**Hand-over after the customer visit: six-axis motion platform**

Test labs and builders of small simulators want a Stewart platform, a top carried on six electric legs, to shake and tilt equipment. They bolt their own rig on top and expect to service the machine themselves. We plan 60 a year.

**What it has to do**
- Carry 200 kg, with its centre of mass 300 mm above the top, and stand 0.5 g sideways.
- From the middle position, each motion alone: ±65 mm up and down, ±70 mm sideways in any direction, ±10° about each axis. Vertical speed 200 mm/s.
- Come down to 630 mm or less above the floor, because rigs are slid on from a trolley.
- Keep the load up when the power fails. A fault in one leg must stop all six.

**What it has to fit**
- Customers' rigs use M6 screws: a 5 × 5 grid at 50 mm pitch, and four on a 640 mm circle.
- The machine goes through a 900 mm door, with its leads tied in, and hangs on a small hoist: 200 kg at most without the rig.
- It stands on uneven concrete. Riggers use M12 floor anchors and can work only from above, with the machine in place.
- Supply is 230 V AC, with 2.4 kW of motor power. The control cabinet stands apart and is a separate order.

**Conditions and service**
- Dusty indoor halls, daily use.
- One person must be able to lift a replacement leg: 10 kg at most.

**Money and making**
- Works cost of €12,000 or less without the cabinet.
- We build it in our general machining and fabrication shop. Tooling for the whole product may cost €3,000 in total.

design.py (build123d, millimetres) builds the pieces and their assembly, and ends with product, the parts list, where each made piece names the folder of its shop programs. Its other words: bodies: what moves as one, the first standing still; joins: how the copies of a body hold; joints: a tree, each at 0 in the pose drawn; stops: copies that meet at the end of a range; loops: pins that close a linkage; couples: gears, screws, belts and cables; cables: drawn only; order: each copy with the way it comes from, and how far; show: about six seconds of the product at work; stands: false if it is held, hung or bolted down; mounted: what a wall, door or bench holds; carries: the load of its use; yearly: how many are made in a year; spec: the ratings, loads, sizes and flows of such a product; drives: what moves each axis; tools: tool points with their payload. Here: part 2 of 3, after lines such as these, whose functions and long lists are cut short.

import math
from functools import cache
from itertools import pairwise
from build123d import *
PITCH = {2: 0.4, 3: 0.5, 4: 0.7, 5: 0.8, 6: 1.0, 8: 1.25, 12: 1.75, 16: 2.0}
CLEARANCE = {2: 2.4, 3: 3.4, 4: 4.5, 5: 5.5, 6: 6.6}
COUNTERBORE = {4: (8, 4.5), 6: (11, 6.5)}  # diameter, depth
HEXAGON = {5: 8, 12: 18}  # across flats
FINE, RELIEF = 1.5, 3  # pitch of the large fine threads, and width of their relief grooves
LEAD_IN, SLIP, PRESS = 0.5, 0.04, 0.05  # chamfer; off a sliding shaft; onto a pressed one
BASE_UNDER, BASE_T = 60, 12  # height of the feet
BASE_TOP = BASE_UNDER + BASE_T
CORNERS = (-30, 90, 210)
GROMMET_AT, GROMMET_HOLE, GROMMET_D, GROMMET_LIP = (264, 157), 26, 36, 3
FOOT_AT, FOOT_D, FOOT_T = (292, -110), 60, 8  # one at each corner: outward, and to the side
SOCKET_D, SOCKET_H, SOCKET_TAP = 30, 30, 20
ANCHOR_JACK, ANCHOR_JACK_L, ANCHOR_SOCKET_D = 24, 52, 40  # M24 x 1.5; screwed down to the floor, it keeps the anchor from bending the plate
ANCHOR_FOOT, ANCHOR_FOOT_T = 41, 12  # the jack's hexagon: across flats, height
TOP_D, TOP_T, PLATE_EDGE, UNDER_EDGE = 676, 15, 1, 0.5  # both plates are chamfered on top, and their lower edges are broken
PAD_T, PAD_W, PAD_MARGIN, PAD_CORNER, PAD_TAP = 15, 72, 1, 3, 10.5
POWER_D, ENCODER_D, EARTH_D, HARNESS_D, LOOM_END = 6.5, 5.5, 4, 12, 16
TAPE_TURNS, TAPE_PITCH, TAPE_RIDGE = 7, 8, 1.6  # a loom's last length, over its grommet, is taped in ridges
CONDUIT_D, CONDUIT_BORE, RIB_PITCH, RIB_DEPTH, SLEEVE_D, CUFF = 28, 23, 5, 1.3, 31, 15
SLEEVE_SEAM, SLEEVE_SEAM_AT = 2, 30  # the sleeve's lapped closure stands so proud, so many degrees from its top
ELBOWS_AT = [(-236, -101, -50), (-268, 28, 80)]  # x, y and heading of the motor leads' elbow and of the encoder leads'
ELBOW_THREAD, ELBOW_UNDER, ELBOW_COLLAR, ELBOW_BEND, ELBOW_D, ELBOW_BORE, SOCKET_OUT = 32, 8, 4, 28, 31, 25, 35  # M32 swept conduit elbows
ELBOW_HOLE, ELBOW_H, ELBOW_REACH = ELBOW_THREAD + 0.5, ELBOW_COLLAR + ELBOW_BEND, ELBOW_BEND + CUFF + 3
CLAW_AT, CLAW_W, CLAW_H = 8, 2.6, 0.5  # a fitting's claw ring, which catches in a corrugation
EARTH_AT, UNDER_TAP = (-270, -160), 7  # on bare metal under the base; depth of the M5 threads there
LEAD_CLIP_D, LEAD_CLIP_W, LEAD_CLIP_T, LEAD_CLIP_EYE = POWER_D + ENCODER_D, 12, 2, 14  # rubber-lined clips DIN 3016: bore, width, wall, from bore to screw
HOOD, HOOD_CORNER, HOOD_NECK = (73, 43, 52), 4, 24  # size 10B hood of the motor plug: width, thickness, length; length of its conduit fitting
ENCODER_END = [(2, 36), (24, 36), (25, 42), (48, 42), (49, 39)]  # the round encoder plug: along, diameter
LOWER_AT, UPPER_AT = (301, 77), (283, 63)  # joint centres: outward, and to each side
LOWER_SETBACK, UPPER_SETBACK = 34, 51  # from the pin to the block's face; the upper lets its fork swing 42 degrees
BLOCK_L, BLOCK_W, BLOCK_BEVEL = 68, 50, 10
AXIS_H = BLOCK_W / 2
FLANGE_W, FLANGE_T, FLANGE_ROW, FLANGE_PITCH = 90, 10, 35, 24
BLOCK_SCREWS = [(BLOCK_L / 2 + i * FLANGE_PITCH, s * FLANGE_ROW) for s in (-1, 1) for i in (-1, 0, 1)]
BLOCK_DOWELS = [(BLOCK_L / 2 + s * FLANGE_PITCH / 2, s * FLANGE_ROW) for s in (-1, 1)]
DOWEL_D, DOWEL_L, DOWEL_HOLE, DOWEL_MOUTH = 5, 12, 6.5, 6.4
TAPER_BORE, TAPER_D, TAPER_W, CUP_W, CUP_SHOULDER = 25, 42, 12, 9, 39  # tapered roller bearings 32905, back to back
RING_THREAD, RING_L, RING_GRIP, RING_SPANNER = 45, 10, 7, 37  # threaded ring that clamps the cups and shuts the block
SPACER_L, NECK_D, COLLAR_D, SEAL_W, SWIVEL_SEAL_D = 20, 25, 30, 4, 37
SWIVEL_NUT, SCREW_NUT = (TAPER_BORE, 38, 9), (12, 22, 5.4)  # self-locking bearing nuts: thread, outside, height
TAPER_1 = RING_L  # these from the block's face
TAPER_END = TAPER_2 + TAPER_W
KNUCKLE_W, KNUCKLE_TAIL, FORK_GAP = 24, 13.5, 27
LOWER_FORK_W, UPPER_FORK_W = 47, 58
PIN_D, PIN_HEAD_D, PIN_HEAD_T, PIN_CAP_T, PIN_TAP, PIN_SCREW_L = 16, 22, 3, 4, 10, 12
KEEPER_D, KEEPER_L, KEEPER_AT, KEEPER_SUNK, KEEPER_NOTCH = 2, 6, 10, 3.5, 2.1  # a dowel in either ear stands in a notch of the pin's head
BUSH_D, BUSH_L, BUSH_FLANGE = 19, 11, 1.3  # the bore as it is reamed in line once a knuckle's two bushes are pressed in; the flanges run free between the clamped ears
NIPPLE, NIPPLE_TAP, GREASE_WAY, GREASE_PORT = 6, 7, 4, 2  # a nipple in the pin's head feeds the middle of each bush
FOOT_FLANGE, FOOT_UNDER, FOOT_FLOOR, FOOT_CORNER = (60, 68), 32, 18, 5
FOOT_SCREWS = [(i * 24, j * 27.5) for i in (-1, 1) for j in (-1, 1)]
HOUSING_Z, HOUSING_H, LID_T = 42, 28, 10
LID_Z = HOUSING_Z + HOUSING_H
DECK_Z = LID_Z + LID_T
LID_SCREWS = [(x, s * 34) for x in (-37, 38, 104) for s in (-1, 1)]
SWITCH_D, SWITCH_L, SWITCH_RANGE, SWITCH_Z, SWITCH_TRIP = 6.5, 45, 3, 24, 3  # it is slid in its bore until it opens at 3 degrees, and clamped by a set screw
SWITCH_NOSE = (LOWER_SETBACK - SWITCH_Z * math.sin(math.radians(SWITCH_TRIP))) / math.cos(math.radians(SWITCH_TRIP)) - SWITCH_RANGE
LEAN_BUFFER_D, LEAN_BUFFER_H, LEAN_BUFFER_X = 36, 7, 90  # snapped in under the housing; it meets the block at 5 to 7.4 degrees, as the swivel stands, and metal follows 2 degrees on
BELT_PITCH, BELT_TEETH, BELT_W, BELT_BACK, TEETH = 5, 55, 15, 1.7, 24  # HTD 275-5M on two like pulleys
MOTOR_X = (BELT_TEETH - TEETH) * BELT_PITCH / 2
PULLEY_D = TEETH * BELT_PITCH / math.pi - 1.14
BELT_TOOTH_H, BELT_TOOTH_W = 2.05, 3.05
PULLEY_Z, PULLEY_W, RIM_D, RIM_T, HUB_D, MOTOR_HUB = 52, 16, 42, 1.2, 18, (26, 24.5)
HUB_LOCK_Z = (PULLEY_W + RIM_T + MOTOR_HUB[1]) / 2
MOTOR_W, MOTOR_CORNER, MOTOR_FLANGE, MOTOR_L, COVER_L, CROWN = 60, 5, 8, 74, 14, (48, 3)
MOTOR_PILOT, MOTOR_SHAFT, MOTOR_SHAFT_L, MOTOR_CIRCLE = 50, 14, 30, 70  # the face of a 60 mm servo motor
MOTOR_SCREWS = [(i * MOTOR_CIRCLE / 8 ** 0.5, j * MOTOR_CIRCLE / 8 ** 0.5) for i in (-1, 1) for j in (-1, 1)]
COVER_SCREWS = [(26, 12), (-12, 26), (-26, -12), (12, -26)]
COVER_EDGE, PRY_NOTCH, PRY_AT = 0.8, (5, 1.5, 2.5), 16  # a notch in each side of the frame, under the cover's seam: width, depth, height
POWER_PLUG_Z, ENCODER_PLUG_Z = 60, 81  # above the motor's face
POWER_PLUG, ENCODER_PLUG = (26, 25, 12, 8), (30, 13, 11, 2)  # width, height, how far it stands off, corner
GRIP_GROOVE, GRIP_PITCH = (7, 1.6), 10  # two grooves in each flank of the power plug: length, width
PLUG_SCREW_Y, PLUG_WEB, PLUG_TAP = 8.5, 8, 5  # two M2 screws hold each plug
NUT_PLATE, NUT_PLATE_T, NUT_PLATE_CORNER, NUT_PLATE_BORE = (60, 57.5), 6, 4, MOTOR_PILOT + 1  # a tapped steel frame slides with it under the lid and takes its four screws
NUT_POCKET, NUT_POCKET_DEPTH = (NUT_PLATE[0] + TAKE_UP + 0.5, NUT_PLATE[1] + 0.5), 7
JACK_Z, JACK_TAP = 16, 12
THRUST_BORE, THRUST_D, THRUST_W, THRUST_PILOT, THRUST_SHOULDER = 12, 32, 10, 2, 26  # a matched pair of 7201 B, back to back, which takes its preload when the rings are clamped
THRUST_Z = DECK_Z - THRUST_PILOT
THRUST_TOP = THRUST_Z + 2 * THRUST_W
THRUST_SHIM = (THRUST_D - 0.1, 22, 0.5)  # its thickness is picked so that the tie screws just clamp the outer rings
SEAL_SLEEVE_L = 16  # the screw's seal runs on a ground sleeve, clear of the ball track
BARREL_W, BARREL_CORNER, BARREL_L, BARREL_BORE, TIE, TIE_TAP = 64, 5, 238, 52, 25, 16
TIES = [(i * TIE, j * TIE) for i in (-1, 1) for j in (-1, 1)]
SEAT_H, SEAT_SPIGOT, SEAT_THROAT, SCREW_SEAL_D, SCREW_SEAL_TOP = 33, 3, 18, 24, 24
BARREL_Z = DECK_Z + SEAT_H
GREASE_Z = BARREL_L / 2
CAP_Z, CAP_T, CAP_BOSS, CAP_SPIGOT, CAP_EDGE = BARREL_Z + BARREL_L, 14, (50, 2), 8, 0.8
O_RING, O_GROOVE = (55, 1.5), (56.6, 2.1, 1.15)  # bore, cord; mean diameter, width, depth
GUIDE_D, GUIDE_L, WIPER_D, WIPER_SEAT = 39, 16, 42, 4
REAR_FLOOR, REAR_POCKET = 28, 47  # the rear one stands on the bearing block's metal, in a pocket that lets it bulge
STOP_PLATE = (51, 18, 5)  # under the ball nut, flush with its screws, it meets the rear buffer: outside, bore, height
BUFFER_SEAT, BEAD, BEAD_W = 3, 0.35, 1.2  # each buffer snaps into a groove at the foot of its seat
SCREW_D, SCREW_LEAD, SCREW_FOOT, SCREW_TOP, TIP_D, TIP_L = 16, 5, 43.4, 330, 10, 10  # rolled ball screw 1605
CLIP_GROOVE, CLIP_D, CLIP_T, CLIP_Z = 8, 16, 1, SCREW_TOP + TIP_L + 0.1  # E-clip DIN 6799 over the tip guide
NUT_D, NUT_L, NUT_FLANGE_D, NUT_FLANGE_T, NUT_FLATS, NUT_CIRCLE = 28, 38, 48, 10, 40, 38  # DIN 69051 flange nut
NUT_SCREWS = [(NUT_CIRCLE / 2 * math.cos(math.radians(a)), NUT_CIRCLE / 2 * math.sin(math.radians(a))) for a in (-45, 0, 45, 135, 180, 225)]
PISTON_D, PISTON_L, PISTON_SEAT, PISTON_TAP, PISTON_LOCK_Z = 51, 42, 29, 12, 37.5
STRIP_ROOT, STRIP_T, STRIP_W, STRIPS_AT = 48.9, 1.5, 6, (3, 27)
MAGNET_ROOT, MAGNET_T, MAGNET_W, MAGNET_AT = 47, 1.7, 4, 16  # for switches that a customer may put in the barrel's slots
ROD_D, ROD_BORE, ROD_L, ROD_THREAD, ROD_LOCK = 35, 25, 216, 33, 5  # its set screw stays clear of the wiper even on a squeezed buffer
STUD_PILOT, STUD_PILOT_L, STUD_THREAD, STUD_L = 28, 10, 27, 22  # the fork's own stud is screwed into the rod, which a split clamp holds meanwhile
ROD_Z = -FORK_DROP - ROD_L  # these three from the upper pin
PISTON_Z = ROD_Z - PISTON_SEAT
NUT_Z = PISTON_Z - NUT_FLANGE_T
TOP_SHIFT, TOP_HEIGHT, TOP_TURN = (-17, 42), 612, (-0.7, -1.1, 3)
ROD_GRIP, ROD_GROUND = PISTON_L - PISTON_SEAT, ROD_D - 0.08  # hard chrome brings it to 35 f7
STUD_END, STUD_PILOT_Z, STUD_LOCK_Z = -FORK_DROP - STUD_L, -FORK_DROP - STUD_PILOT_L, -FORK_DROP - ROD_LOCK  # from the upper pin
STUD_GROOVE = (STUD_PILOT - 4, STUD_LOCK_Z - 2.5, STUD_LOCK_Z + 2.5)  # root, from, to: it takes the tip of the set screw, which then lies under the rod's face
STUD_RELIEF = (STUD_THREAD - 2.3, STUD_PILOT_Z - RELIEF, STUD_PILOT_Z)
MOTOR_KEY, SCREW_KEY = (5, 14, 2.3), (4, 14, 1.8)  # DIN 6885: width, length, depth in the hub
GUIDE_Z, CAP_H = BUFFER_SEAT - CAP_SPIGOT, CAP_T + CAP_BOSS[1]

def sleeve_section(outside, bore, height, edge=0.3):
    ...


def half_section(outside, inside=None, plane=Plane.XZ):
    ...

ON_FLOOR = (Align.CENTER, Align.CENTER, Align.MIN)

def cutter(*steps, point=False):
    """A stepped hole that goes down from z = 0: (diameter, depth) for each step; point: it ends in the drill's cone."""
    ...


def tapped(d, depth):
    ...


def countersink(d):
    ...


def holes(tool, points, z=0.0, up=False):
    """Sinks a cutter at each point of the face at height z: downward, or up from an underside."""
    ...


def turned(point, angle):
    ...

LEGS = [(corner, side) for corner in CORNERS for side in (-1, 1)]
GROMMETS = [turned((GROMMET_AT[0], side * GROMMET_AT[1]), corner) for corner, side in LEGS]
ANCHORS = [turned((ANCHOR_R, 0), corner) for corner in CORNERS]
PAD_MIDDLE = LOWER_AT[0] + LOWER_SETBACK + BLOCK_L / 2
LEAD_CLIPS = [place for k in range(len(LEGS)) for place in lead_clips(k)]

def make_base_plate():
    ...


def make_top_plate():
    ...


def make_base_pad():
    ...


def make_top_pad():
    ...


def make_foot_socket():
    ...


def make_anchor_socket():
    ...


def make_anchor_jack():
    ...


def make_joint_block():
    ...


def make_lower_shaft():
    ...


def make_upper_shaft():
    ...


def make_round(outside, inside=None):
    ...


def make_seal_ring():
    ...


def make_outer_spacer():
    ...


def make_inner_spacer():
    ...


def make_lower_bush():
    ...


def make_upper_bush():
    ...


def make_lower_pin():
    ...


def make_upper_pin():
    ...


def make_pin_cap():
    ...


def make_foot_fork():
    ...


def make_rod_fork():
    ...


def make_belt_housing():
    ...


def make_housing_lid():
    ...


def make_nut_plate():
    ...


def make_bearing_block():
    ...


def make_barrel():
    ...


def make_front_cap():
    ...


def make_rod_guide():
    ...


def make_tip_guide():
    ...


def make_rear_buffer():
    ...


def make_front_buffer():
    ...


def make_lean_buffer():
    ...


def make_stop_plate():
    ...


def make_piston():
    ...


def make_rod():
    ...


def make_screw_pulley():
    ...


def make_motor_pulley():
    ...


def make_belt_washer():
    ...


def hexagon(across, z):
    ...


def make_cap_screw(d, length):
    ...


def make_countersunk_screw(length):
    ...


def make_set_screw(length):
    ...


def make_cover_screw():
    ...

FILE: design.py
def make_hexagon_screw(length):
    with BuildPart() as p:
        revolve(half_section([(5, -length, 0.5), (5, 0)]), Axis.Z)
        extrude(hexagon(HEXAGON[5], 0), 3.5)
    return p.part


def make_nut(d, height):
    with BuildPart() as p:
        extrude(hexagon(HEXAGON[d], 0), height)
        holes(cutter((d, height)), [(0, 0)], height)
    return p.part


def make_dowel(d, length):
    """m6: a little over its size."""
    return make_round([(d + 0.012, 0, d / 10), (d + 0.012, length, d / 10)])


def make_grease_nipple():
    with BuildPart() as p:
        revolve(half_section([(NIPPLE, -5, 0.5), (NIPPLE, 0)]), Axis.Z)
        extrude(hexagon(7, 0), 2.5)
        holes(countersink(5), [(0, 0)], 2.5)
        holes(cutter((1.5, 7.5)), [(0, 0)], 2.5)
    return p.part


def make_locknut(d, outside, height):
    with BuildPart() as p:
        revolve(half_section([(outside, 0, 2), (outside, height, 0.5)], [(d, 0), (d, height)]), Axis.Z)
        with PolarLocations(outside / 2, 4):
            Box(4, 4, 2 * height, mode=Mode.SUBTRACT)
    return p.part


def make_sleeve(outside, bore, height):
    return make_round([(outside, 0), (outside, height)], [(bore, 0), (bore, height)])


def make_bearing(bore, outside, width):
    """Inner and outer ring; the rolling parts count to the outer one."""
    split = bore + 0.32 * (outside - bore)
    return (make_round([(split, 0), (split, width)], [(bore, 0, 0.5), (bore, width, 0.5)]),
            make_round([(outside, 0, 0.5), (outside, width, 0.5)], [(outside - 6, 0), (outside - 6, 0.6), (split + 0.1, 0.6), (split + 0.1, width - 0.6), (outside - 6, width - 0.6), (outside - 6, width)]))


def make_taper_bearing():
    """Cone and cup, from the cone's broad face; rollers and cage count to the cone."""
    return (make_round([(32, 0), (32, 1), (38.6, 1), (38.6, 3.2), (35.2, TAPER_W - 1), (30, TAPER_W - 1), (30, TAPER_W)], [(TAPER_BORE, 0, 0.4), (TAPER_BORE, TAPER_W, 0.3)]),
            make_round([(TAPER_D, TAPER_W - CUP_W, 0.3), (TAPER_D, TAPER_W, 0.4)], [(38.8, TAPER_W - CUP_W), (35, TAPER_W)]))


def make_lip_seal(shaft, outside):
    return make_round([(outside + PRESS, 0), (outside + PRESS, SEAL_W)], [(shaft + 2, 0), (shaft, SEAL_W / 2), (shaft + 2, SEAL_W)])


def make_wiper():
    return make_round([(WIPER_D + PRESS, 0, 0.3), (WIPER_D + PRESS, WIPER_SEAT)], [(ROD_D + 1, 0), (ROD_GROUND, WIPER_SEAT)])


def make_strip(root, thickness, width):
    """It is laid in a groove of the piston. Its ends leave a gap, through which air passes."""
    with BuildPart() as p:
        add(make_sleeve(root + 2 * thickness, root, width - 0.2))
        Box(BARREL_BORE, 4, 2 * width, align=(Align.MIN, Align.CENTER, Align.CENTER), mode=Mode.SUBTRACT)
    return p.part


def make_o_ring():
    with BuildPart() as p:
        Torus(sum(O_RING) / 2, O_RING[1] / 2)
    return p.part


def make_grease_plug():
    with BuildPart() as p:
        revolve(half_section([(8, -5, 0.5), (8, 0), (13, 0), (13, 3, 0.8)]), Axis.Z)
        extrude(hexagon(4, 3), -3.5, mode=Mode.SUBTRACT)
        holes(cutter((3, 8)), [(0, 0)], 3)  # the barrel breathes through a sintered filter here
    return p.part


def key_outline(key, shaft, z):
    """A parallel key's place on the +x side of a shaft, from the floor of its seat."""
    with BuildSketch(Plane((shaft / 2 + key[2] - 0.2 - key[0], 0, z), x_dir=(0, 0, 1), z_dir=(1, 0, 0))) as s:
        SlotOverall(key[1], key[0])
    return s.sketch


def make_key(key, shaft):
    with BuildPart() as p:
        extrude(key_outline(key, shaft, 0), key[0])
    return p.part


KEY_Z = PULLEY_Z + PULLEY_W / 2 + 0.5


def make_ball_screw():  # the ball track is not drawn
    shoulder, lip = THRUST_TOP + SEAL_SLEEVE_L, CLIP_Z + CLIP_T + 0.05
    with BuildPart() as p:
        revolve(half_section([(THRUST_BORE, SCREW_FOOT, 0.6), (THRUST_BORE, shoulder), (SCREW_D, shoulder, 0.3), (SCREW_D, SCREW_TOP, 0.5), (TIP_D, SCREW_TOP),
                              (TIP_D, CLIP_Z), (CLIP_GROOVE, CLIP_Z), (CLIP_GROOVE, lip), (TIP_D, lip), (TIP_D, lip + 2, 0.5)]), Axis.Z)
        extrude(key_outline(SCREW_KEY, THRUST_BORE, KEY_Z), SCREW_KEY[0], mode=Mode.SUBTRACT)
    return p.part


def make_tip_clip():
    with BuildPart() as p:
        with BuildSketch():
            Circle(CLIP_D / 2)
            Circle(CLIP_GROOVE / 2, mode=Mode.SUBTRACT)
            Rectangle(CLIP_D, CLIP_GROOVE - 1.2, align=(Align.MIN, Align.CENTER), mode=Mode.SUBTRACT)
        extrude(amount=CLIP_T)
    return p.part


def make_ball_nut():
    with BuildPart() as p:
        with BuildSketch():
            Circle(NUT_FLANGE_D / 2)
            Rectangle(NUT_FLANGE_D, NUT_FLATS, mode=Mode.INTERSECT)
        extrude(amount=NUT_FLANGE_T)
        revolve(half_section([(NUT_D - SLIP, 0), (NUT_D - SLIP, NUT_L, LEAD_IN)]), Axis.Z)
        holes(cutter((SCREW_D + 0.1, NUT_L)), [(0, 0)], NUT_L)
        holes(cutter((CLEARANCE[5], NUT_FLANGE_T)), NUT_SCREWS, NUT_FLANGE_T)
    return p.part


def belt_tooth_place(k):
    """Tooth k, counted round the belt from the middle of the screw's pulley."""
    side, run = (1, k * BELT_PITCH) if k <= BELT_TEETH / 2 else (-1, (BELT_TEETH - k) * BELT_PITCH)
    straight = min(max(run - TEETH * BELT_PITCH / 4, 0), MOTOR_X)
    return Pos(straight, 0) * Rot(0, 0, 180 + side * (run - straight) / BELT_PITCH * 360 / TEETH) * Pos((PULLEY_D + BELT_TOOTH_W) / 2 - BELT_TOOTH_H, 0)


def make_belt():
    with BuildPart() as p:
        with BuildSketch():
            with Locations((MOTOR_X / 2, 0)):
                SlotCenterToCenter(MOTOR_X, PULLEY_D + 2 * BELT_BACK)
                SlotCenterToCenter(MOTOR_X, PULLEY_D, mode=Mode.SUBTRACT)
            with Locations(*map(belt_tooth_place, range(BELT_TEETH))):
                Circle(BELT_TOOTH_W / 2)
        extrude(amount=BELT_W)
    return p.part


def motor_outline(z):
    """The square frame, with a flute at each corner for the flange screws."""
    with BuildSketch(Plane.XY.offset(z)) as s:
        RectangleRounded(MOTOR_W, MOTOR_W, MOTOR_CORNER)
        with Locations(*[(1.12 * x, 1.12 * y) for x, y in MOTOR_SCREWS]):
            RectangleRounded(16, 16, 5, mode=Mode.SUBTRACT)
    return s.sketch


def plug_face(z):
    return Plane((MOTOR_W / 2, 0, z), x_dir=(0, 1, 0), z_dir=(1, 0, 0))


def plug_screws(z, proud=0.0):
    return [plug_face(z).location * Pos(s * PLUG_SCREW_Y, 0, proud) for s in (-1, 1)]


def plug_nose(z, play=0.0):
    """One corner is cut off, so that the plug goes in one way only."""
    x, y = 6 - play, 3.5 - play
    with BuildSketch(plug_face(z)) as s:
        Polygon((-x, -y), (x, -y), (x, y - 2), (x - 2, y), (-x, y), align=None)
    return s.sketch


ROTOR = [(MOTOR_SHAFT, -MOTOR_SHAFT_L, 0.5), (MOTOR_SHAFT, 0), (15, 0), (15, 12), (30, 12), (30, 48), (10, 48), (10, MOTOR_L - 4)]


def make_motor():
    with BuildPart() as p:
        with BuildSketch():
            RectangleRounded(MOTOR_W, MOTOR_W, MOTOR_CORNER)
        extrude(amount=MOTOR_FLANGE)
        extrude(motor_outline(MOTOR_FLANGE), MOTOR_L - MOTOR_FLANGE)
        revolve(half_section([(MOTOR_PILOT - SLIP, -3, LEAD_IN), (MOTOR_PILOT - SLIP, 0)]), Axis.Z)
        revolve(half_section([(15.1, -3), (15.1, 11.9), (31, 11.9), (31, 48.1), (10.1, 48.1), (10.1, MOTOR_L - 3)]), Axis.Z, mode=Mode.SUBTRACT)
        holes(cutter((CLEARANCE[5], MOTOR_FLANGE)), MOTOR_SCREWS, MOTOR_FLANGE)
        holes(tapped(3, 8), COVER_SCREWS, MOTOR_L)
        with PolarLocations(0, 4), Locations((PRY_AT, MOTOR_W / 2, MOTOR_L)):
            Box(*PRY_NOTCH, align=(Align.CENTER, Align.MAX, Align.MAX), mode=Mode.SUBTRACT)
        extrude(plug_nose(POWER_PLUG_Z), -5, mode=Mode.SUBTRACT)
        with Locations(*plug_screws(POWER_PLUG_Z)):
            add(tapped(2, PLUG_TAP), mode=Mode.SUBTRACT)
    return p.part


def make_motor_rotor():
    with BuildPart() as p:
        revolve(half_section(ROTOR), Axis.Z)
        extrude(key_outline(MOTOR_KEY, MOTOR_SHAFT, KEY_Z - DECK_Z), MOTOR_KEY[0], mode=Mode.SUBTRACT)
    return p.part


def make_encoder():
    top = MOTOR_L + COVER_L
    with BuildPart() as p:
        extrude(motor_outline(MOTOR_L), COVER_L)
        chamfer(p.edges().group_by(Axis.Z)[-1], COVER_EDGE)
        with Locations((0, 0, top)):
            Cylinder(CROWN[0] / 2, CROWN[1], align=ON_FLOOR)
        fillet(p.edges().group_by(Axis.Z)[-1], CROWN[1] - 0.5)
        holes(cutter((CLEARANCE[3], COVER_L)), COVER_SCREWS, top)
        extrude(plug_nose(ENCODER_PLUG_Z), -5, mode=Mode.SUBTRACT)
        with Locations(*plug_screws(ENCODER_PLUG_Z)):
            add(tapped(2, PLUG_TAP), mode=Mode.SUBTRACT)
    return p.part


def make_motor_plug(z, width, height, proud, corner):
    with BuildPart() as p:
        with BuildSketch(plug_face(z)):
            RectangleRounded(width, height, corner)
        extrude(amount=proud)
        chamfer(p.edges().group_by(Axis.X)[-1], 1.5)
        extrude(plug_nose(z, 0.1), -4.8)
        with Locations(*plug_screws(z, proud)):
            add(cutter((4.2, proud - PLUG_WEB), (CLEARANCE[2], proud)), mode=Mode.SUBTRACT)
    return p.part


def make_power_plug():
    width, _, proud, _ = POWER_PLUG
    with BuildPart() as p:
        add(make_motor_plug(POWER_PLUG_Z, *POWER_PLUG))
        with Locations(plug_face(POWER_PLUG_Z).offset(proud)), GridLocations(width, GRIP_PITCH, 2, 2):
            Box(GRIP_GROOVE[0], GRIP_GROOVE[1], 2 * GRIP_GROOVE[0], mode=Mode.SUBTRACT)
    return p.part


def make_levelling_foot():  # the stud turns in its pad and is captive there; both are drawn as one
    with BuildPart() as p:
        revolve(half_section([(FOOT_D, 0), (FOOT_D, FOOT_T), (FOOT_D - 12, FOOT_T), (24, 13), (12, 13), (12, 46, 1)]), Axis.Z)
        extrude(hexagon(17, 13), 6)
    return p.part


def make_lead_clip():
    """A band round x, with its two ends under one screw; it lies on z = 0."""
    outside, reach = LEAD_CLIP_D / 2 + LEAD_CLIP_T, LEAD_CLIP_EYE + LEAD_CLIP_W / 2
    with BuildPart() as p:
        with BuildSketch(Plane.YZ):
            Rectangle(reach, LEAD_CLIP_T, align=Align.MIN)
            with Locations((0, outside)):
                Circle(outside)
                Circle(LEAD_CLIP_D / 2, mode=Mode.SUBTRACT)
        extrude(amount=LEAD_CLIP_W / 2, both=True)
        fillet(p.edges().filter_by(Axis.Z).group_by(Axis.Y)[-1], 4)
        holes(cutter((CLEARANCE[5], LEAD_CLIP_T)), [(0, LEAD_CLIP_EYE)], LEAD_CLIP_T)
    return p.part


def make_lean_switch():
    """Its sensing face is at z = 0."""
    return make_round([(SWITCH_D, -SWITCH_L, 0.5), (SWITCH_D, 0, 0.3)])


def make_grommet():
    lip, neck = GROMMET_LIP, GROMMET_HOLE
    return make_round([(neck + 4, -BASE_T - lip, 1.5), (neck + 4, -BASE_T), (neck + 0.2, -BASE_T), (neck + 0.2, 0), (GROMMET_D, 0), (GROMMET_D, lip, 1.2)], [(LOOM_END - 0.4, -BASE_T - lip), (LOOM_END - 0.4, lip, 1)])


BATTERY_BOX, BATTERY_BEVEL, BATTERY_EDGE = (35, 22, 66), 2.5, 1.2  # width, thickness, length; its long edges, its ends
BATTERY_LEAD, BATTERY_GRIP = 7, 10  # the lead runs through so far inside one narrow face, and the cell lies beside it
BATTERY_SEAM, BATTERY_SEAM_AT = 0.8, -8  # between the lead's part and the cell's cover


def make_battery_box():
    """z runs along the encoder lead."""
    width, thickness, length = BATTERY_BOX
    with BuildPart() as p:
        with BuildSketch() as s:
            with Locations((BATTERY_LEAD - width / 2, 0)):
                Rectangle(width, thickness)
            chamfer(s.vertices(), BATTERY_BEVEL)
        extrude(amount=length)
        chamfer(p.faces().filter_by(Axis.Z).edges(), BATTERY_EDGE)
        with BuildSketch(Plane.YZ.offset(BATTERY_SEAM_AT)):
            with Locations((0, length / 2)):
                Rectangle(thickness, length)
                Rectangle(thickness - 2 * BATTERY_SEAM, length - 2 * BATTERY_SEAM, mode=Mode.SUBTRACT)
        extrude(amount=BATTERY_SEAM / 2, both=True, mode=Mode.SUBTRACT)
        holes(cutter((ENCODER_D - 0.2, BATTERY_GRIP + 1)), [(0, 0)], length)  # grips the encoder lead
    return p.part


def make_loom(k):
    """A leg's leads with their in-line connectors, wrapped in fabric, as they hang from the battery box to the grommet."""
    hole = Vector(*GROMMETS[k], BASE_TOP)
    stations = [(at(MOUTHS[k]), 19), *[(hung(k, p), p[3]) for p in HANG[k][2:]], (hole + Vector(0, 0, 5), LOOM_END)]
    path = Edge.make_spline([p for p, _ in stations], [way(MOUTHS[k], 0, 0, 1), (0, 0, -1)], scale=False)
    marks, across = [0, *[path.param_at_point(p) for p, _ in stations[1:-1]], 1], way(MOUTHS[k], 1, 0, 0)
    rings = [Wire.make_circle(ENCODER_D / 2, Plane(BATTERIES[k] * up(BATTERY_BOX[2] + z))) for z in (-BATTERY_GRIP, -BATTERY_GRIP / 2, 0, 2)]
    half_turn = TAPE_PITCH / 2 / path.length
    taped = [(1 - i * half_turn, TAPE_RIDGE * (i % 2)) for i in range(2 * TAPE_TURNS, 1, -1)]
    plain = [(a + (b - a) * i / 4, 0) for a, b in pairwise(marks) for i in range(4)]
    for u, ridge in [*[mark for mark in plain if mark[0] < taped[0][0] - half_turn], *taped]:
        (a, (_, d0)), (b, (_, d1)) = next(span for span in pairwise(zip(marks, stations)) if u < span[1][0])
        f, place = (u - a) / (b - a), frame(path.position_at(u), across, path.tangent_at(u))
        across = way(place, 1, 0, 0)
        rings.append(Wire.make_circle((d0 + (d1 - d0) * f * f * (3 - 2 * f) + ridge) / 2, Plane(place)))
    rings += [Wire.make_circle(LOOM_END / 2, Plane(frame(hole + Vector(0, 0, z), across, (0, 0, -1)))) for z in (5, 0, -BASE_T / 2, -BASE_T - GROMMET_LIP)]
    with BuildPart() as p:
        add(Solid.make_loft(rings, ruled=True), clean=False)
    return p.part


def make_cable_tie():
    with BuildPart() as p:
        with BuildSketch():
            SlotOverall(15, 9.5)
            with Locations((0, 6)):
                Rectangle(5, 4)
            SlotOverall(12.6, 7, mode=Mode.SUBTRACT)
        extrude(amount=2, both=True)
    return p.part


def conduit_socket(length):
    """The mouth of a fitting, from its floor up, with the claw ring."""
    low, high = (length - CLAW_AT + s * CLAW_W / 2 for s in (-1, 1))
    claw = CONDUIT_D - 2 * CLAW_H
    return make_round([(SOCKET_OUT, 0, 1), (SOCKET_OUT, length, 1)],
                      [(ELBOW_BORE, 0), (ELBOW_BORE, length - CUFF), (CONDUIT_D, length - CUFF), (CONDUIT_D, low), (claw, low), (claw, high), (CONDUIT_D, high), (CONDUIT_D, length)])


def make_conduit_elbow():
    with BuildPart() as p:
        revolve(half_section([(ELBOW_THREAD, -BASE_T - ELBOW_UNDER), (ELBOW_THREAD, 0)]), Axis.Z)
        extrude(hexagon(36, 0), ELBOW_COLLAR)
        holes(cutter((ELBOW_BORE, ELBOW_COLLAR + BASE_T + ELBOW_UNDER)), [(0, 0)], ELBOW_COLLAR)
        with BuildSketch(Plane.XY.offset(ELBOW_COLLAR)):
            Circle(ELBOW_D / 2)
            Circle(ELBOW_BORE / 2, mode=Mode.SUBTRACT)
        revolve(axis=Axis((ELBOW_BEND, 0, ELBOW_COLLAR), (0, 1, 0)), revolution_arc=90)
        add(Pos(ELBOW_BEND, 0, ELBOW_H) * ALONG_X * conduit_socket(ELBOW_REACH - ELBOW_BEND))
    return p.part


def make_elbow_nut():
    with BuildPart() as p:
        extrude(hexagon(36, 0), 5)
        holes(cutter((ELBOW_THREAD, 5)), [(0, 0)], 5)
    return p.part


def make_motor_hood():
    """A heavy-duty plug: z runs from the mouth of its conduit fitting to its face."""
    width, thickness, length = HOOD
    with BuildPart() as p:
        with BuildSketch(Plane.XY.offset(HOOD_NECK)):
            RectangleRounded(thickness, width, HOOD_CORNER)
        extrude(amount=length)
        chamfer(p.edges().group_by(Axis.Z)[0], 2)
        with BuildSketch(Plane.XY.offset(HOOD_NECK + length)):
            RectangleRounded(thickness - 8, width - 8, 2)
        extrude(amount=-8, mode=Mode.SUBTRACT)
        with Locations(*[Pos(0, s * width / 2, HOOD_NECK + length - 10) * Rot(-90 * s, 0, 0) for s in (-1, 1)]):  # for the locking lever
            Cylinder(3, 5, align=ON_FLOOR)
        add(up(HOOD_NECK) * FLIP * conduit_socket(HOOD_NECK))
    return p.part


def conduit_cuff():
    """What goes into a fitting, from the fitting's mouth inward: along, diameter."""
    root, a, b = CONDUIT_D - 2 * RIB_DEPTH, CLAW_AT - CLAW_W / 2, CLAW_AT + CLAW_W / 2
    return [(a - 0.1, CONDUIT_D), (a, root), (b, root), (b + 0.1, CONDUIT_D), (CUFF, CONDUIT_D)]


def hose_ring(plane, d, seam=0):
    if not seam:
        return Wire.make_circle(d / 2, plane)
    return Wire(Edge.make_spline([plane.from_local_coords(turned((d / 2 + seam * (a == SLEEVE_SEAM_AT), 0), a)) for a in range(0, 360, 15)], periodic=True))


def make_hose(elbow, points, last, rings, end):  # drawn solid, with the leads inside it
    """From an elbow through the points to the place last. rings gives (along, diameter[, seam]) for its length; end runs on straight."""
    first, last = Plane(elbow * Pos(ELBOW_REACH, 0, ELBOW_H) * ALONG_X), Plane(last)
    path = Edge.make_spline([first.origin, *map(Vector, points), last.origin], [first.z_dir, last.z_dir], scale=False)
    run, cuff = [(0, CONDUIT_D), *rings(path.length), (path.length, CONDUIT_D)], conduit_cuff()[::-1]
    planes = [Plane(frame(path.position_at(s / path.length), (0, 0, 1), path.tangent_at(s / path.length))) for s, *_ in run]
    planes = [*[planes[0].offset(-s) for s, _ in cuff], *planes, *[last.offset(s) for s, _ in end]]
    with BuildPart() as p:
        add(Solid.make_loft([hose_ring(plane, *ring) for (_, *ring), plane in zip(cuff + run + end, planes)], ruled=True), clean=False)
    return p.part


def make_conduit():
    """The motor leads' corrugated conduit, as it lies coiled on the base."""
    def corrugations(length):
        return [(RIB_PITCH + i * RIB_PITCH / 2, CONDUIT_D - 2 * RIB_DEPTH * (i % 2)) for i in range(2 * int(length / RIB_PITCH) - 3)]
    return make_hose(ELBOWS[0], COIL, MOTOR_HOOD, corrugations, conduit_cuff())


def make_encoder_conduit():
    """The encoder leads' conduit in its fabric sleeve, with its round plug."""
    return make_hose(ELBOWS[1], ENCODER_WAY, ROUND_PLUG, lambda length: [(s, SLEEVE_D, SLEEVE_SEAM) for s in range(10, int(length) - 5, 15)], ENCODER_END)


# ------------------------------------------------------------------ where the links stand
SIX = range(len(LEGS))


def frame(origin, x, z):
    """Its z runs along z, and its x as near to x as that allows."""
    x, z = Vector(x), Vector(z).normalized()
    return Plane(Vector(origin), x_dir=x - z * x.dot(z), z_dir=z).location


def at(place, x=0.0, y=0.0, z=0.0):
    return (place * Pos(x, y, z)).position


def way(place, x, y, z):
    return (at(place, x, y, z) - at(place)).normalized()


def top_place(shift, height, turn):
    return Pos(*shift, height) * Rot(0, 0, turn[2]) * Rot(0, turn[1], 0) * Rot(turn[0], 0, 0)


def upper_joints(top):
    return [top * Rot(0, 0, corner + 60 * side) * Pos(UPPER_AT[0], -side * UPPER_AT[1], -TOP_T - PAD_T - AXIS_H) * Rot(0, 180, 0) for corner, side in LEGS]


TOP = top_place(TOP_SHIFT, TOP_HEIGHT, TOP_TURN)
LOWER = [Rot(0, 0, corner) * Pos(LOWER_AT[0], side * LOWER_AT[1], BASE_TOP + PAD_T + AXIS_H) for corner, side in LEGS]
UPPER = upper_joints(TOP)
SPANS = [at(u) - at(l) for l, u in zip(LOWER, UPPER)]
CYLINDERS = [frame(at(l), way(l, 1, 0, 0), s) for l, s in zip(LOWER, SPANS)]
RODS = [frame(at(u), way(u, -1, 0, 0), s) for u, s in zip(UPPER, SPANS)]
JOINTS, FORKS = LOWER + UPPER, CYLINDERS + RODS
SHAFTS = [frame(at(j), way(j, 1, 0, 0), way(j, 1, 0, 0).cross(way(f, 0, 1, 0))) for j, f in zip(JOINTS, FORKS)]
SETBACKS = [LOWER_SETBACK] * 6 + [UPPER_SETBACK] * 6
BLOCKS, STEMS = ([place * Pos(x, 0, 0) for place, x in zip(places, SETBACKS)] for places in (JOINTS, SHAFTS))

MOTORS = [c * Pos(MOTOR_X, 0, DECK_Z) for c in CYLINDERS]
ROTORS = [m * Rot(0, 0, 180 / TEETH) for m in MOTORS]  # half a tooth on, as the belt has an odd number
FORK_WIDTHS = [LOWER_FORK_W] * 6 + [UPPER_FORK_W] * 6
PIN_SIDES = [side for _, side in LEGS] + [-side for _, side in LEGS]  # the side that the cap is on; the heads of a pair face each other
PINS = [frame(at(f, y=-s * w / 2), way(f, 0, 0, 1 if j < 6 else -1).cross(way(f, 0, s, 0)), way(f, 0, s, 0)) for j, (f, s, w) in enumerate(zip(FORKS, PIN_SIDES, FORK_WIDTHS))]
FEET = [Pos(*turned(FOOT_AT, corner)) for corner in CORNERS]
ANCHOR_PLACES = [Pos(*point) * Rot(0, 0, corner + 30) for point, corner in zip(ANCHORS, CORNERS)]
ELBOWS = [Pos(x, y, BASE_TOP) * Rot(0, 0, heading) for x, y, heading in ELBOWS_AT]
EARTH = Pos(*EARTH_AT, BASE_UNDER) * Rot(180, 0, 0)
FLIP, ALONG_X = Rot(180, 0, 0), Rot(0, 90, 0)

# How each leg's leads hang, as (outward, to the leg's side, height) from its corner: both ends of the battery box, then the loom's way with its diameters
HANG = [((429, 82, 184), (456, 125, 143), (453, 146, 125, 22), (420, 149, 113, 28), (382, 148, 99, 37), (340, 147, 96, 27), (297, 145, 98, 21), (273, 152, 97, 16)),
        ((420, 155, 144), (406, 197, 94), (390, 217, 79, 21), (367, 210, 85, 26), (346, 178, 100, 33), (318, 159, 106, 26), (292, 153, 104, 20), (272, 156, 97, 16)),
        ((448, 60, 160), (442, 108, 120), (414, 142, 112, 28), (364, 163, 110, 36), (322, 184, 105, 30), (292, 178, 103, 21), (271, 164, 97, 16)),
        ((450, 172, 125), (406, 220, 131), (370, 244, 128, 28), (335, 233, 125, 33), (304, 212, 119, 30), (282, 186, 108, 22), (268, 166, 97, 16)),
        ((442, 126, 152), (448, 129, 87), (447, 139, 67, 20), (434, 160, 72, 23), (414, 161, 89, 29), (382, 153, 95, 36), (340, 149, 96, 27), (297, 149, 98, 21), (273, 154, 97, 16)),
        ((438, 75, 136), (421, 136, 117), (404, 156, 108, 28), (374, 147, 108, 37), (336, 140, 108, 30), (298, 146, 108, 23), (273, 153, 99, 17))]
BOX_FACING = [(-0.1, -0.7, -0.7), (-0.4, 0.6, 0.6), (0, 1, 1), (0.6, 0.5, 0.6), (0.9, -0.45, 0), (0.6, 0.4, 0.7)]  # the way of each box's narrow face beside the lead
BYPASS_TURN, BYPASS_R = (90, 0, 0, 0, 0, 0), 17  # the motor lead passes each box so many degrees round from that face, and so far from the encoder lead


def hung(k, point):
    corner, side = LEGS[k]
    return Vector(turned((point[0], side * point[1], point[2]), corner))


BATTERIES = [frame(hung(k, h[0]), hung(k, BOX_FACING[k]), hung(k, h[1]) - hung(k, h[0])) for k, h in enumerate(HANG)]
BYPASSES = [b * Rot(0, 0, a) for b, a in zip(BATTERIES, BYPASS_TURN)]
MOUTHS = [b * Pos(6, 0, BATTERY_BOX[2] + 5) for b in BYPASSES]  # where the leads enter the loom
LOOMS = ["Front right loom", "Right loom", "Rear right loom", "Rear left loom", "Left loom", "Front left loom"]
TIE_PLACES = [m * Pos(54, 0, 8) * Rot(0, -25, 0) for m in MOTORS]
COIL = [(-160, -176, 91), (-92, -191, 87), (-25, -168, 87), (38, -116, 87), (74, -30, 87), (52, 60, 87), (-10, 113, 87), (-94, 130, 87), (-177, 103, 90), (-222, 30, 100), (-210, -50, 110), (-174, -118, 118),
        (-123, -168, 118), (-63, -203, 114), (3, -214, 100), (62, -201, 89), (112, -174, 88), (156, -128, 90), (190, -72, 93)]
MOTOR_HOOD = frame((212, -22, BASE_TOP + HOOD[1] / 2), (0, 0, 1), (0.37, 0.93, 0))
ENCODER_WAY = [(-218, 152, 91), (-136, 211, 88), (-31, 236, 88), (60, 236, 88), (150, 214, 88), (220, 180, 90)]
ROUND_PLUG = frame((268, 150, BASE_TOP + 21), (0, 0, 1), (0.83, -0.56, 0))


def each(places, piece, *offsets):
    """Copies of a piece: at each offset from each place."""
    return [place * offset * piece for place in places for offset in offsets or [Pos()]]


def up(z):
    return Pos(0, 0, z)


def along(x):
    return Pos(x, 0, 0) * ALONG_X


def spots(points, z, turn=Pos()):
    return [Pos(x, y, z) * turn for x, y in points]


if __name__ == "__main__":
    cone, cup = make_taper_bearing()
    back_to_back = along(TAPER_1), along(TAPER_END) * FLIP
    thrust_inner, thrust_outer = make_bearing(THRUST_BORE, THRUST_D, THRUST_W)
    bush_places = [Rot(a, 0, 0) * up(-KNUCKLE_W / 2 - BUSH_FLANGE) for a in (90, -90)]
    pin_ends = [p * up(w) for p, w in zip(PINS, FORK_WIDTHS)]
    o_ring_sunk = O_GROOVE[2] / 2
    assembly = Compound(children=[
        up(BASE_UNDER) * make_base_plate(),  # Base plate-1
        *each([Rot(0, 0, c) for c in CORNERS], make_base_pad(), Pos(PAD_MIDDLE, 0, BASE_TOP)),  # Base pad
        *each(FEET, make_foot_socket(), up(BASE_UNDER - SOCKET_H)),  # Foot socket
        *each(FEET, make_levelling_foot()),  # Levelling foot
        *each(FEET, make_nut(12, 6), up(BASE_UNDER - SOCKET_H - 6)),  # Foot nut
        *each(ANCHOR_PLACES, make_anchor_socket(), up(BASE_UNDER - SOCKET_H)),  # Anchor socket
        *each(ANCHOR_PLACES, make_anchor_jack()),  # Anchor jack
        TOP * up(-TOP_T) * make_top_plate(),  # Top plate-1
        *each([TOP * Rot(0, 0, c + 60) for c in CORNERS], make_top_pad(), Pos(UPPER_AT[0] - UPPER_SETBACK - BLOCK_L / 2, 0, -TOP_T) * Rot(0, 180, 0)),  # Top pad
        *each(BLOCKS, make_joint_block()),  # Joint block
        *each(BLOCKS, make_cap_screw(6, 12), *spots(BLOCK_SCREWS, FLANGE_T - AXIS_H - COUNTERBORE[6][1])),  # Block screw
        *each(BLOCKS, make_dowel(DOWEL_D, DOWEL_L), *spots(BLOCK_DOWELS, -AXIS_H - DOWEL_HOLE)),  # Dowel
        *each(BLOCKS, make_seal_ring(), along(0)),  # Seal ring
        *each(BLOCKS, make_lip_seal(COLLAR_D, SWIVEL_SEAL_D), along(RING_L - SEAL_W - 1)),  # Swivel seal
        *each(BLOCKS, cup, *back_to_back),  # Swivel bearing cup
        *each(BLOCKS, make_outer_spacer(), along(TAPER_1 + TAPER_W)),  # Outer spacer
        *each(SHAFTS[:6], make_lower_shaft()),  # Lower shaft
        *each(SHAFTS[6:], make_upper_shaft()),  # Upper shaft
        *each(STEMS, cone, *back_to_back),  # Swivel bearing cone
        *each(STEMS, make_inner_spacer(), along(TAPER_1 + TAPER_W)),  # Inner spacer
        *each(STEMS, make_locknut(*SWIVEL_NUT), along(TAPER_END)),  # Swivel locknut
        *each(SHAFTS[:6], make_lower_bush(), *bush_places),  # Lower bush
        *each(SHAFTS[6:], make_upper_bush(), *bush_places),  # Upper bush
        *each(PINS[:6], make_lower_pin()),  # Lower pin
        *each(PINS[6:], make_upper_pin()),  # Upper pin
        *each(pin_ends, make_pin_cap()),  # Pin cap
        *each(pin_ends, make_countersunk_screw(PIN_SCREW_L), up(PIN_CAP_T)),  # Pin screw
        *each(PINS, make_dowel(KEEPER_D, KEEPER_L), Pos(0, KEEPER_AT, KEEPER_SUNK - KEEPER_L)),  # Keeper dowel
        *each(PINS, make_grease_nipple(), up(-PIN_HEAD_T) * FLIP),  # Grease nipple
        *each(CYLINDERS, make_foot_fork()),  # Foot fork
        *each(CYLINDERS, make_cap_screw(6, 20), *spots(FOOT_SCREWS, FOOT_UNDER, FLIP)),  # Foot screw
        *each(CYLINDERS, make_belt_housing(), up(HOUSING_Z)),  # Belt housing
        *each(CYLINDERS, make_lean_buffer(), Pos(LEAN_BUFFER_X, 0, HOUSING_Z + BUFFER_SEAT) * FLIP),  # Lean buffer
        *each(CYLINDERS, make_lean_switch(), up(SWITCH_Z) * along(SWITCH_NOSE)),  # Lean switch
        *each(CYLINDERS, make_set_screw(10), Pos(0, SWITCH_D / 2 + 10, SWITCH_Z) * Rot(-90, 0, 0)),  # Switch set screw
        *each(CYLINDERS, make_housing_lid(), up(LID_Z)),  # Housing lid
        *each(CYLINDERS, make_cap_screw(4, 12), *spots(LID_SCREWS, DECK_Z - COUNTERBORE[4][1])),  # Lid screw
        *each(CYLINDERS, make_bearing_block(), up(DECK_Z)),  # Bearing block
        *each(CYLINDERS, make_cap_screw(6, 50), *spots(TIES, LID_Z + COUNTERBORE[6][1], FLIP)),  # Tie screw
        *each(CYLINDERS, thrust_outer, up(THRUST_Z), up(THRUST_Z + THRUST_W)),  # Thrust bearing outer
        *each(CYLINDERS, thrust_inner, up(THRUST_Z), up(THRUST_Z + THRUST_W)),  # Thrust bearing inner
        *each(CYLINDERS, make_sleeve(*THRUST_SHIM), up(THRUST_TOP)),  # Thrust shim
        *each(CYLINDERS, make_round(*sleeve_section(SCREW_D, THRUST_BORE, SEAL_SLEEVE_L)), up(THRUST_TOP)),  # Seal sleeve
        *each(CYLINDERS, make_lip_seal(SCREW_D, SCREW_SEAL_D), up(DECK_Z + SCREW_SEAL_TOP - SEAL_W)),  # Screw seal
        *each(CYLINDERS, make_rear_buffer(), up(DECK_Z + REAR_FLOOR)),  # Rear buffer
        *each(CYLINDERS, make_o_ring(), up(BARREL_Z - o_ring_sunk), up(CAP_Z + o_ring_sunk)),  # O-ring
        *each(CYLINDERS, make_barrel(), up(BARREL_Z)),  # Barrel
        *each(CYLINDERS, make_grease_plug(), Pos(0, BARREL_W / 2, BARREL_Z + GREASE_Z) * Rot(-90, 0, 0)),  # Grease plug
        *each(CYLINDERS, make_front_cap(), up(CAP_Z)),  # Front cap
        *each(CYLINDERS, make_cap_screw(6, 20), *spots(TIES, CAP_Z + CAP_T - COUNTERBORE[6][1])),  # Cap screw
        *each(CYLINDERS, make_rod_guide(), up(CAP_Z + GUIDE_Z)),  # Rod guide
        *each(CYLINDERS, make_front_buffer(), up(CAP_Z + GUIDE_Z) * FLIP),  # Front buffer
        *each(CYLINDERS, make_wiper(), up(CAP_Z + CAP_H - WIPER_SEAT)),  # Wiper
        *each(CYLINDERS, make_ball_screw()),  # Ball screw
        *each(CYLINDERS, make_key(SCREW_KEY, THRUST_BORE), up(KEY_Z)),  # Screw key
        *each(CYLINDERS, make_screw_pulley(), up(PULLEY_Z)),  # Screw pulley
        *each(CYLINDERS, make_belt_washer(), up(PULLEY_Z - RIM_T)),  # Belt washer
        *each(CYLINDERS, make_locknut(*SCREW_NUT), up(PULLEY_Z - RIM_T) * FLIP),  # Screw locknut
        *each(CYLINDERS, make_tip_guide(), up(SCREW_TOP)),  # Tip guide
        *each(CYLINDERS, make_tip_clip(), up(CLIP_Z)),  # Tip clip
        *each(CYLINDERS, make_belt(), up(PULLEY_Z + (PULLEY_W - BELT_W) / 2)),  # Belt
        *each(MOTORS, make_motor()),  # Motor
        *each(ROTORS, make_motor_rotor()),  # Motor rotor
        *each(MOTORS, make_encoder()),  # Encoder
        *each(MOTORS, make_cover_screw(), *spots(COVER_SCREWS, MOTOR_L + COVER_L)),  # Encoder screw
        *each(ROTORS, make_key(MOTOR_KEY, MOTOR_SHAFT), up(KEY_Z - DECK_Z)),  # Motor key
        *each(ROTORS, make_motor_pulley(), up(PULLEY_Z - DECK_Z)),  # Motor pulley
        *each(ROTORS, make_set_screw(6), Pos(-MOTOR_SHAFT / 2 - 6, 0, PULLEY_Z + HUB_LOCK_Z - DECK_Z) * Rot(0, -90, 0)),  # Pulley set screw
        *each(MOTORS, make_cap_screw(5, 16), *spots(MOTOR_SCREWS, MOTOR_FLANGE)),  # Motor screw
        *each(MOTORS, make_nut_plate(), up(NUT_POCKET_DEPTH - LID_T - NUT_PLATE_T)),  # Nut plate
        *each(MOTORS, make_hexagon_screw(20), Pos(-MOTOR_W / 2 - 3.5, 0, JACK_Z) * ALONG_X),  # Jack screw
        *each(CYLINDERS, make_nut(5, 2.7), Pos(BARREL_W / 2, 0, DECK_Z + JACK_Z) * ALONG_X),  # Jack nut
        *each(MOTORS, make_power_plug()),  # Power plug
        *each(MOTORS, make_motor_plug(ENCODER_PLUG_Z, *ENCODER_PLUG)),  # Encoder plug
        *each(MOTORS, make_cap_screw(2, 12), *plug_screws(POWER_PLUG_Z, PLUG_WEB), *plug_screws(ENCODER_PLUG_Z, PLUG_WEB)),  # Plug screw
        *each(RODS, make_ball_nut(), up(NUT_Z)),  # Ball nut
        *each(RODS, make_stop_plate(), up(NUT_Z - STOP_PLATE[2])),  # Stop plate
        *each(RODS, make_countersunk_screw(25), *spots(NUT_SCREWS, NUT_Z - STOP_PLATE[2], FLIP)),  # Nut screw
        *each(RODS, make_piston(), up(PISTON_Z)),  # Piston
        *each(RODS, make_strip(STRIP_ROOT, STRIP_T, STRIP_W), *[up(PISTON_Z + z + 0.1) for z in STRIPS_AT]),  # Guide strip
        *each(RODS, make_strip(MAGNET_ROOT + 0.1, MAGNET_T, MAGNET_W), up(PISTON_Z + MAGNET_AT + 0.1)),  # Magnet ring
        *each(RODS, make_set_screw(8), Pos(ROD_THREAD / 2 + 8, 0, PISTON_Z + PISTON_LOCK_Z) * ALONG_X),  # Piston set screw
        *each(RODS, make_rod(), up(ROD_Z)),  # Rod
        *each(RODS, make_set_screw(5), Pos(STUD_GROOVE[0] / 2 + 5, 0, STUD_LOCK_Z) * ALONG_X),  # Rod set screw
        *each(RODS, make_rod_fork()),  # Rod fork
        *each(TIE_PLACES, make_cable_tie()),  # Cable tie
        *each(BATTERIES, make_battery_box()),  # Battery box
        Pos() * make_loom(0),  # Front right loom-1
        Pos() * make_loom(1),  # Right loom-1
        Pos() * make_loom(2),  # Rear right loom-1
        Pos() * make_loom(3),  # Rear left loom-1
        Pos() * make_loom(4),  # Left loom-1
        Pos() * make_loom(5),  # Front left loom-1
        *each(spots(GROMMETS, BASE_TOP), make_grommet()),  # Grommet
        EARTH * make_sleeve(10, 5.3, 2),  # Earth lug-1
        EARTH * up(2) * make_cap_screw(5, 8),  # Earth screw-1
        *each(LEAD_CLIPS, make_lead_clip()),  # Lead clip
        *each(LEAD_CLIPS, make_cap_screw(5, 8), Pos(0, LEAD_CLIP_EYE, LEAD_CLIP_T)),  # Clip screw
        *each(ELBOWS, make_conduit_elbow()),  # Conduit elbow
        *each(ELBOWS, make_elbow_nut(), up(-BASE_T - 5)),  # Elbow nut
        Pos() * make_conduit(),  # Conduit-1
        MOTOR_HOOD * make_motor_hood(),  # Motor hood-1
        Pos() * make_encoder_conduit(),  # Encoder conduit-1
    ])


# ------------------------------------------------------------------ the product
YELLOW, BLACK_STEEL, BLACK_ALLOY, FORK_GREY = "#f6a800 paint", "blackened steel", "black anodised", "#454348 paint"
S235, C45, ALLOY_STEEL, ALUMINIUM, BRONZE = "mild steel S235", "steel C45", "alloy steel 42CrMo4", "aluminium 6061-T6", "phosphor bronze"
# With its brake a catalogue motor is up to 30 mm longer than this body
SERVO = "AC servo motor 60 mm frame 230 V 400 W 1.27 N m 3000 rpm, with 24 V holding brake"
BALL_SCREW = "rolled ball screw 1605 with machined ends and flange nut"
TAPER, THRUST = "tapered roller bearing 32905 25x42x12", "angular contact ball bearing 7201 B 2RS 12x32x10, one of a matched DB pair with light preload"


def thread(d, pitch, start, end, male=False):
    return {"male": male, "d": d, "pitch": pitch, "from": list(start), "to": list(end)}


def z_thread(d, pitch, low, high, male=False, x=0, y=0):
    return thread(d, pitch, (x, y, low), (x, y, high), male)


def plug_threads(z):
    return [thread(2, PITCH[2], at(place), at(place, z=-PLUG_TAP)) for place in plug_screws(z)]


def made(name, material, finish, *threads):
    return name, {"folder": name.lower().replace(" ", "_"), "material": material, "finish": finish, **({"threads": list(threads)} if threads else {})}


def standard(name, size, finish=BLACK_STEEL):
    return name, {"bought": size, "finish": finish}


def bought(name, what, material, finish, grams, *threads, **more):
    return name, {"bought": what, "material": material, "finish": finish, "grams": grams, **({"threads": list(threads)} if threads else {}), **more}


PIECES = dict([
    made("Base plate", S235, YELLOW), made("Base pad", S235, YELLOW), made("Top plate", S235, YELLOW), made("Top pad", S235, YELLOW),
    made("Foot socket", S235, YELLOW, z_thread(12, PITCH[12], 0, SOCKET_TAP)),
    made("Anchor socket", S235, YELLOW, z_thread(ANCHOR_JACK, FINE, 0, SOCKET_H)), made("Anchor jack", C45, BLACK_STEEL, z_thread(ANCHOR_JACK, FINE, ANCHOR_FOOT_T + RELIEF, ANCHOR_JACK_L, True)),
    made("Joint block", C45, BLACK_STEEL, thread(RING_THREAD, FINE, (0, 0, 0), (RING_GRIP + 1, 0, 0))),
    made("Seal ring", C45, BLACK_STEEL, z_thread(RING_THREAD, FINE, 0, RING_GRIP, True)),
    made("Outer spacer", C45, "steel"), made("Inner spacer", C45, "steel"),
    made("Lower shaft", ALLOY_STEEL, FORK_GREY), made("Upper shaft", ALLOY_STEEL, FORK_GREY),
    made("Lower bush", BRONZE, "bronze"), made("Upper bush", BRONZE, "bronze"),
    made("Lower pin", ALLOY_STEEL, BLACK_STEEL), made("Upper pin", ALLOY_STEEL, BLACK_STEEL), made("Pin cap", C45, BLACK_STEEL),
    made("Foot fork", C45, BLACK_STEEL), made("Rod fork", C45, FORK_GREY, z_thread(STUD_THREAD, FINE, STUD_END, STUD_RELIEF[1], True)),
    made("Belt housing", ALUMINIUM, BLACK_ALLOY), made("Housing lid", ALUMINIUM, BLACK_ALLOY), made("Bearing block", ALUMINIUM, BLACK_ALLOY), made("Front cap", ALUMINIUM, BLACK_ALLOY),
    made("Barrel", "aluminium 6063-T6", "anodised aluminium"), made("Rod guide", BRONZE, "bronze"),
    made("Rear buffer", "TPU", "#c9a45c plastic"), made("Front buffer", "TPU", "#c9a45c plastic"), made("Lean buffer", "TPU", "black plastic"),  # polyurethane of 95 Shore A
    made("Tip guide", "acetal (POM)", "white plastic"), made("Stop plate", ALUMINIUM, "aluminium"), made("Nut plate", S235, BLACK_STEEL),
    made("Piston", ALUMINIUM, "aluminium", z_thread(ROD_THREAD, FINE, PISTON_SEAT + RELIEF, PISTON_L)),
    made("Rod", C45, "chrome", z_thread(ROD_THREAD, FINE, 0, ROD_GRIP, True), z_thread(STUD_THREAD, FINE, ROD_L - STUD_L, ROD_L - STUD_PILOT_L - 1)),
    made("Screw pulley", ALUMINIUM, "anodised aluminium"), made("Motor pulley", ALUMINIUM, "anodised aluminium"), made("Belt washer", "stainless steel 304", "stainless steel"),
    standard("Block screw", "ISO4762 M6x12"), standard("Foot screw", "ISO4762 M6x20"), standard("Cap screw", "ISO4762 M6x20", "steel"), standard("Tie screw", "ISO4762 M6x50"),
    standard("Lid screw", "ISO4762 M4x12", "steel"), standard("Motor screw", "ISO4762 M5x16"), standard("Nut screw", "ISO10642 M5x25"),
    standard("Tip clip", "DIN6799 8"), standard("Pin screw", "ISO10642 M5x12"), standard("Encoder screw", "ISO7045 M3x20", "zinc steel"),
    standard("Jack screw", "ISO4017 M5x20", "zinc steel"), standard("Jack nut", "ISO4035 M5"), standard("Foot nut", "ISO4035 M12", "zinc steel"),
    standard("Pulley set screw", "ISO4026 M4x6"), standard("Piston set screw", "ISO4026 M4x8"), standard("Rod set screw", "ISO4026 M4x5"),
    standard("Plug screw", "ISO4762 M2x12"), standard("Dowel", "ISO2338 5x12", "steel"), standard("O-ring", "ORING 55x1.5", "black rubber"),
    standard("Keeper dowel", "ISO2338 2x6", "steel"), standard("Earth screw", "ISO4762 M5x8", "zinc steel"), standard("Clip screw", "ISO4762 M5x8", "zinc steel"),
    standard("Switch set screw", "ISO4026 M4x10"),
    bought("Swivel bearing cup", TAPER, "bearing steel 100Cr6", "steel", 24), bought("Swivel bearing cone", TAPER, "bearing steel 100Cr6", "steel", 40),
    bought("Thrust bearing outer", THRUST, "bearing steel 100Cr6", "steel", 25), bought("Thrust bearing inner", THRUST, "bearing steel 100Cr6", "steel", 11),
    bought("Swivel locknut", "self-locking bearing nut KMK 5 M25x1.5", "steel", "steel", 36, z_thread(SWIVEL_NUT[0], FINE, 0, SWIVEL_NUT[2])),
    bought("Screw locknut", "self-locking bearing nut FU01 M12x1", "steel", "steel", 9, z_thread(SCREW_NUT[0], 1, 0, SCREW_NUT[2])),
    bought("Seal sleeve", "hardened and ground inner ring IR 12x16x16", "bearing steel 100Cr6", "steel", 11),
    bought("Thrust shim", "shim ring DIN 988 22x32x0.5", "steel", "steel", 2),
    bought("Swivel seal", "shaft seal G 30x37x4", "rubber NBR", "black rubber", 2), bought("Screw seal", "shaft seal 16x24x4", "rubber NBR", "black rubber", 2),
    bought("Wiper", "double-lip sealing and wiper ring SD 35x42x4", "TPU", "#b9a588 plastic", 2),
    bought("Guide strip", "PTFE guide strip 5.8x1.5, cut to length", "PTFE", "brown plastic", 3, flexible=True),
    bought("Magnet ring", "rubber-bonded magnet strip 3.8x1.7, cut to length", "rubber NBR", "dark grey plastic", 4),
    bought("Grease nipple", "funnel grease nipple DIN 3405 A M6", "steel", BLACK_STEEL, 2, z_thread(NIPPLE, PITCH[NIPPLE], -5, 0, True)),
    bought("Grease plug", "breather plug M8x1 with sintered filter and hexagon socket", "steel", "zinc steel", 4, z_thread(8, 1, -5, 0, True)),
    bought("Ball screw", BALL_SCREW, "steel", "steel", 400, z_thread(THRUST_BORE, 1, SCREW_FOOT, PULLEY_Z + 1, True)),
    bought("Ball nut", BALL_SCREW, "steel", "steel", 190),
    bought("Screw key", "parallel key DIN 6885 A 4x4x14", "steel", "steel", 2), bought("Motor key", "parallel key DIN 6885 A 5x5x14", "steel", "steel", 3),
    bought("Belt", "toothed belt HTD 275-5M-15", "rubber CR", "black rubber", 16),
    bought("Motor", SERVO, "aluminium", "aluminium", 1050, *[z_thread(3, PITCH[3], MOTOR_L - 8, MOTOR_L, x=x, y=y) for x, y in COVER_SCREWS], *plug_threads(POWER_PLUG_Z)),
    bought("Motor rotor", SERVO, "steel", "steel", 270),
    bought("Encoder", "17-bit multi-turn absolute encoder 5 V, in its cover", "PBT-GF30", "black plastic", 70, *plug_threads(ENCODER_PLUG_Z)),
    bought("Lean switch", "inductive proximity switch, smooth barrel 6.5x45, range 3 mm, 24 V 10 mA, PNP normally closed, with lead and keyed M8 plug", "stainless steel 303", "stainless steel", 10),
    bought("Power plug", "keyed 6-pole plug for motor and brake, 250 V 9 A", "PBT-GF30", "#303034 plastic", 12),
    bought("Encoder plug", "keyed 7-pole encoder plug", "PBT-GF30", "#303034 plastic", 8),
    bought("Battery box", "encoder battery box with 3.6 V cell", "ABS", "black plastic", 40),
    *[bought(name, f"{name.lower()}: motor and encoder leads with keyed in-line connectors, in fabric wrap", "fabric", "black fabric", 90) for name in LOOMS],
    bought("Cable tie", "cable tie 4 mm", "PA6", "white plastic", 1),
    bought("Grommet", "rubber grommet for a 26 mm hole in 12 mm plate", "rubber EPDM", "black rubber", 8),
    bought("Levelling foot", "levelling foot 60 mm with captive M12 stud", "steel", "black paint", 240, z_thread(12, PITCH[12], 19, 46, True)),
    bought("Lead clip", "rubber-lined cable clip DIN 3016, 12 mm, band 12 mm, for M5", "steel", "black rubber", 6),
    bought("Earth lug", "ring cable lug M5", "copper", "tin", 1),
    bought("Conduit elbow", "swept conduit elbow M32x1.5 for 28 mm conduit", "PA6", "black plastic", 35, z_thread(ELBOW_THREAD, FINE, -BASE_T - ELBOW_UNDER, 0, True)),
    bought("Elbow nut", "locknut M32x1.5", "PA6", "black plastic", 4, z_thread(ELBOW_THREAD, FINE, 0, 5)),
    bought("Conduit", f"corrugated conduit {CONDUIT_D} mm, bore {CONDUIT_BORE}, with six screened motor leads and the earth lead", "PA6", "black plastic", 1000),
    bought("Motor hood", "heavy-duty plug size 10B, 42 poles and earth, 250 V 10 A, keyed, with conduit fitting", "aluminium A380", "#a3a3ad paint", 240),
    bought("Encoder conduit", f"fabric-sleeved conduit {CONDUIT_D} mm, bore {CONDUIT_BORE}, with six screened encoder leads and a keyed 37-pole plug", "PA6", "black fabric", 420),
])


def copies(name, k, count=1):
    """The copies of a piece that belong to leg or joint k, where each has count of them."""
    return [f"{name}-{k * count + i + 1}" for i in range(count)]


def one(name, k):
    return f"{name}-{k + 1}"


def kit(k, *names):
    """The copies for leg or joint k of several pieces; a name may come with its count."""
    return [c for n in names for c in (copies(n, k) if isinstance(n, str) else copies(n[0], k, n[1]))]


def swing(limits, now):
    return [round(limit - math.degrees(now), 1) for limit in limits]


def lean_stop(swivel):
    """The lower pin's angle at which the lean buffer meets the outer end of the block's highest edge."""
    x, z = LOWER_SETBACK + BLOCK_L, AXIS_H * math.cos(swivel) + (AXIS_H - BLOCK_BEVEL) * abs(math.sin(swivel))
    return math.degrees(math.asin((HOUSING_Z + BUFFER_SEAT - LEAN_BUFFER_H) / math.hypot(x, z)) - math.atan2(z, x))


def level(j):
    return ("Lower", "Upper")[j // 6]


def block_kit(j):
    return kit(j, "Joint block", ("Block screw", 6), ("Dowel", 2), "Seal ring", "Swivel seal", ("Swivel bearing cup", 2), "Outer spacer")


def shaft_kit(j):
    return kit(j, ("Swivel bearing cone", 2), "Inner spacer", "Swivel locknut") + kit(j % 6, f"{level(j)} shaft", (f"{level(j)} bush", 2))


def pin_kit(j):
    return kit(j, "Pin cap", "Pin screw", "Keeper dowel", "Grease nipple") + kit(j % 6, f"{level(j)} pin")
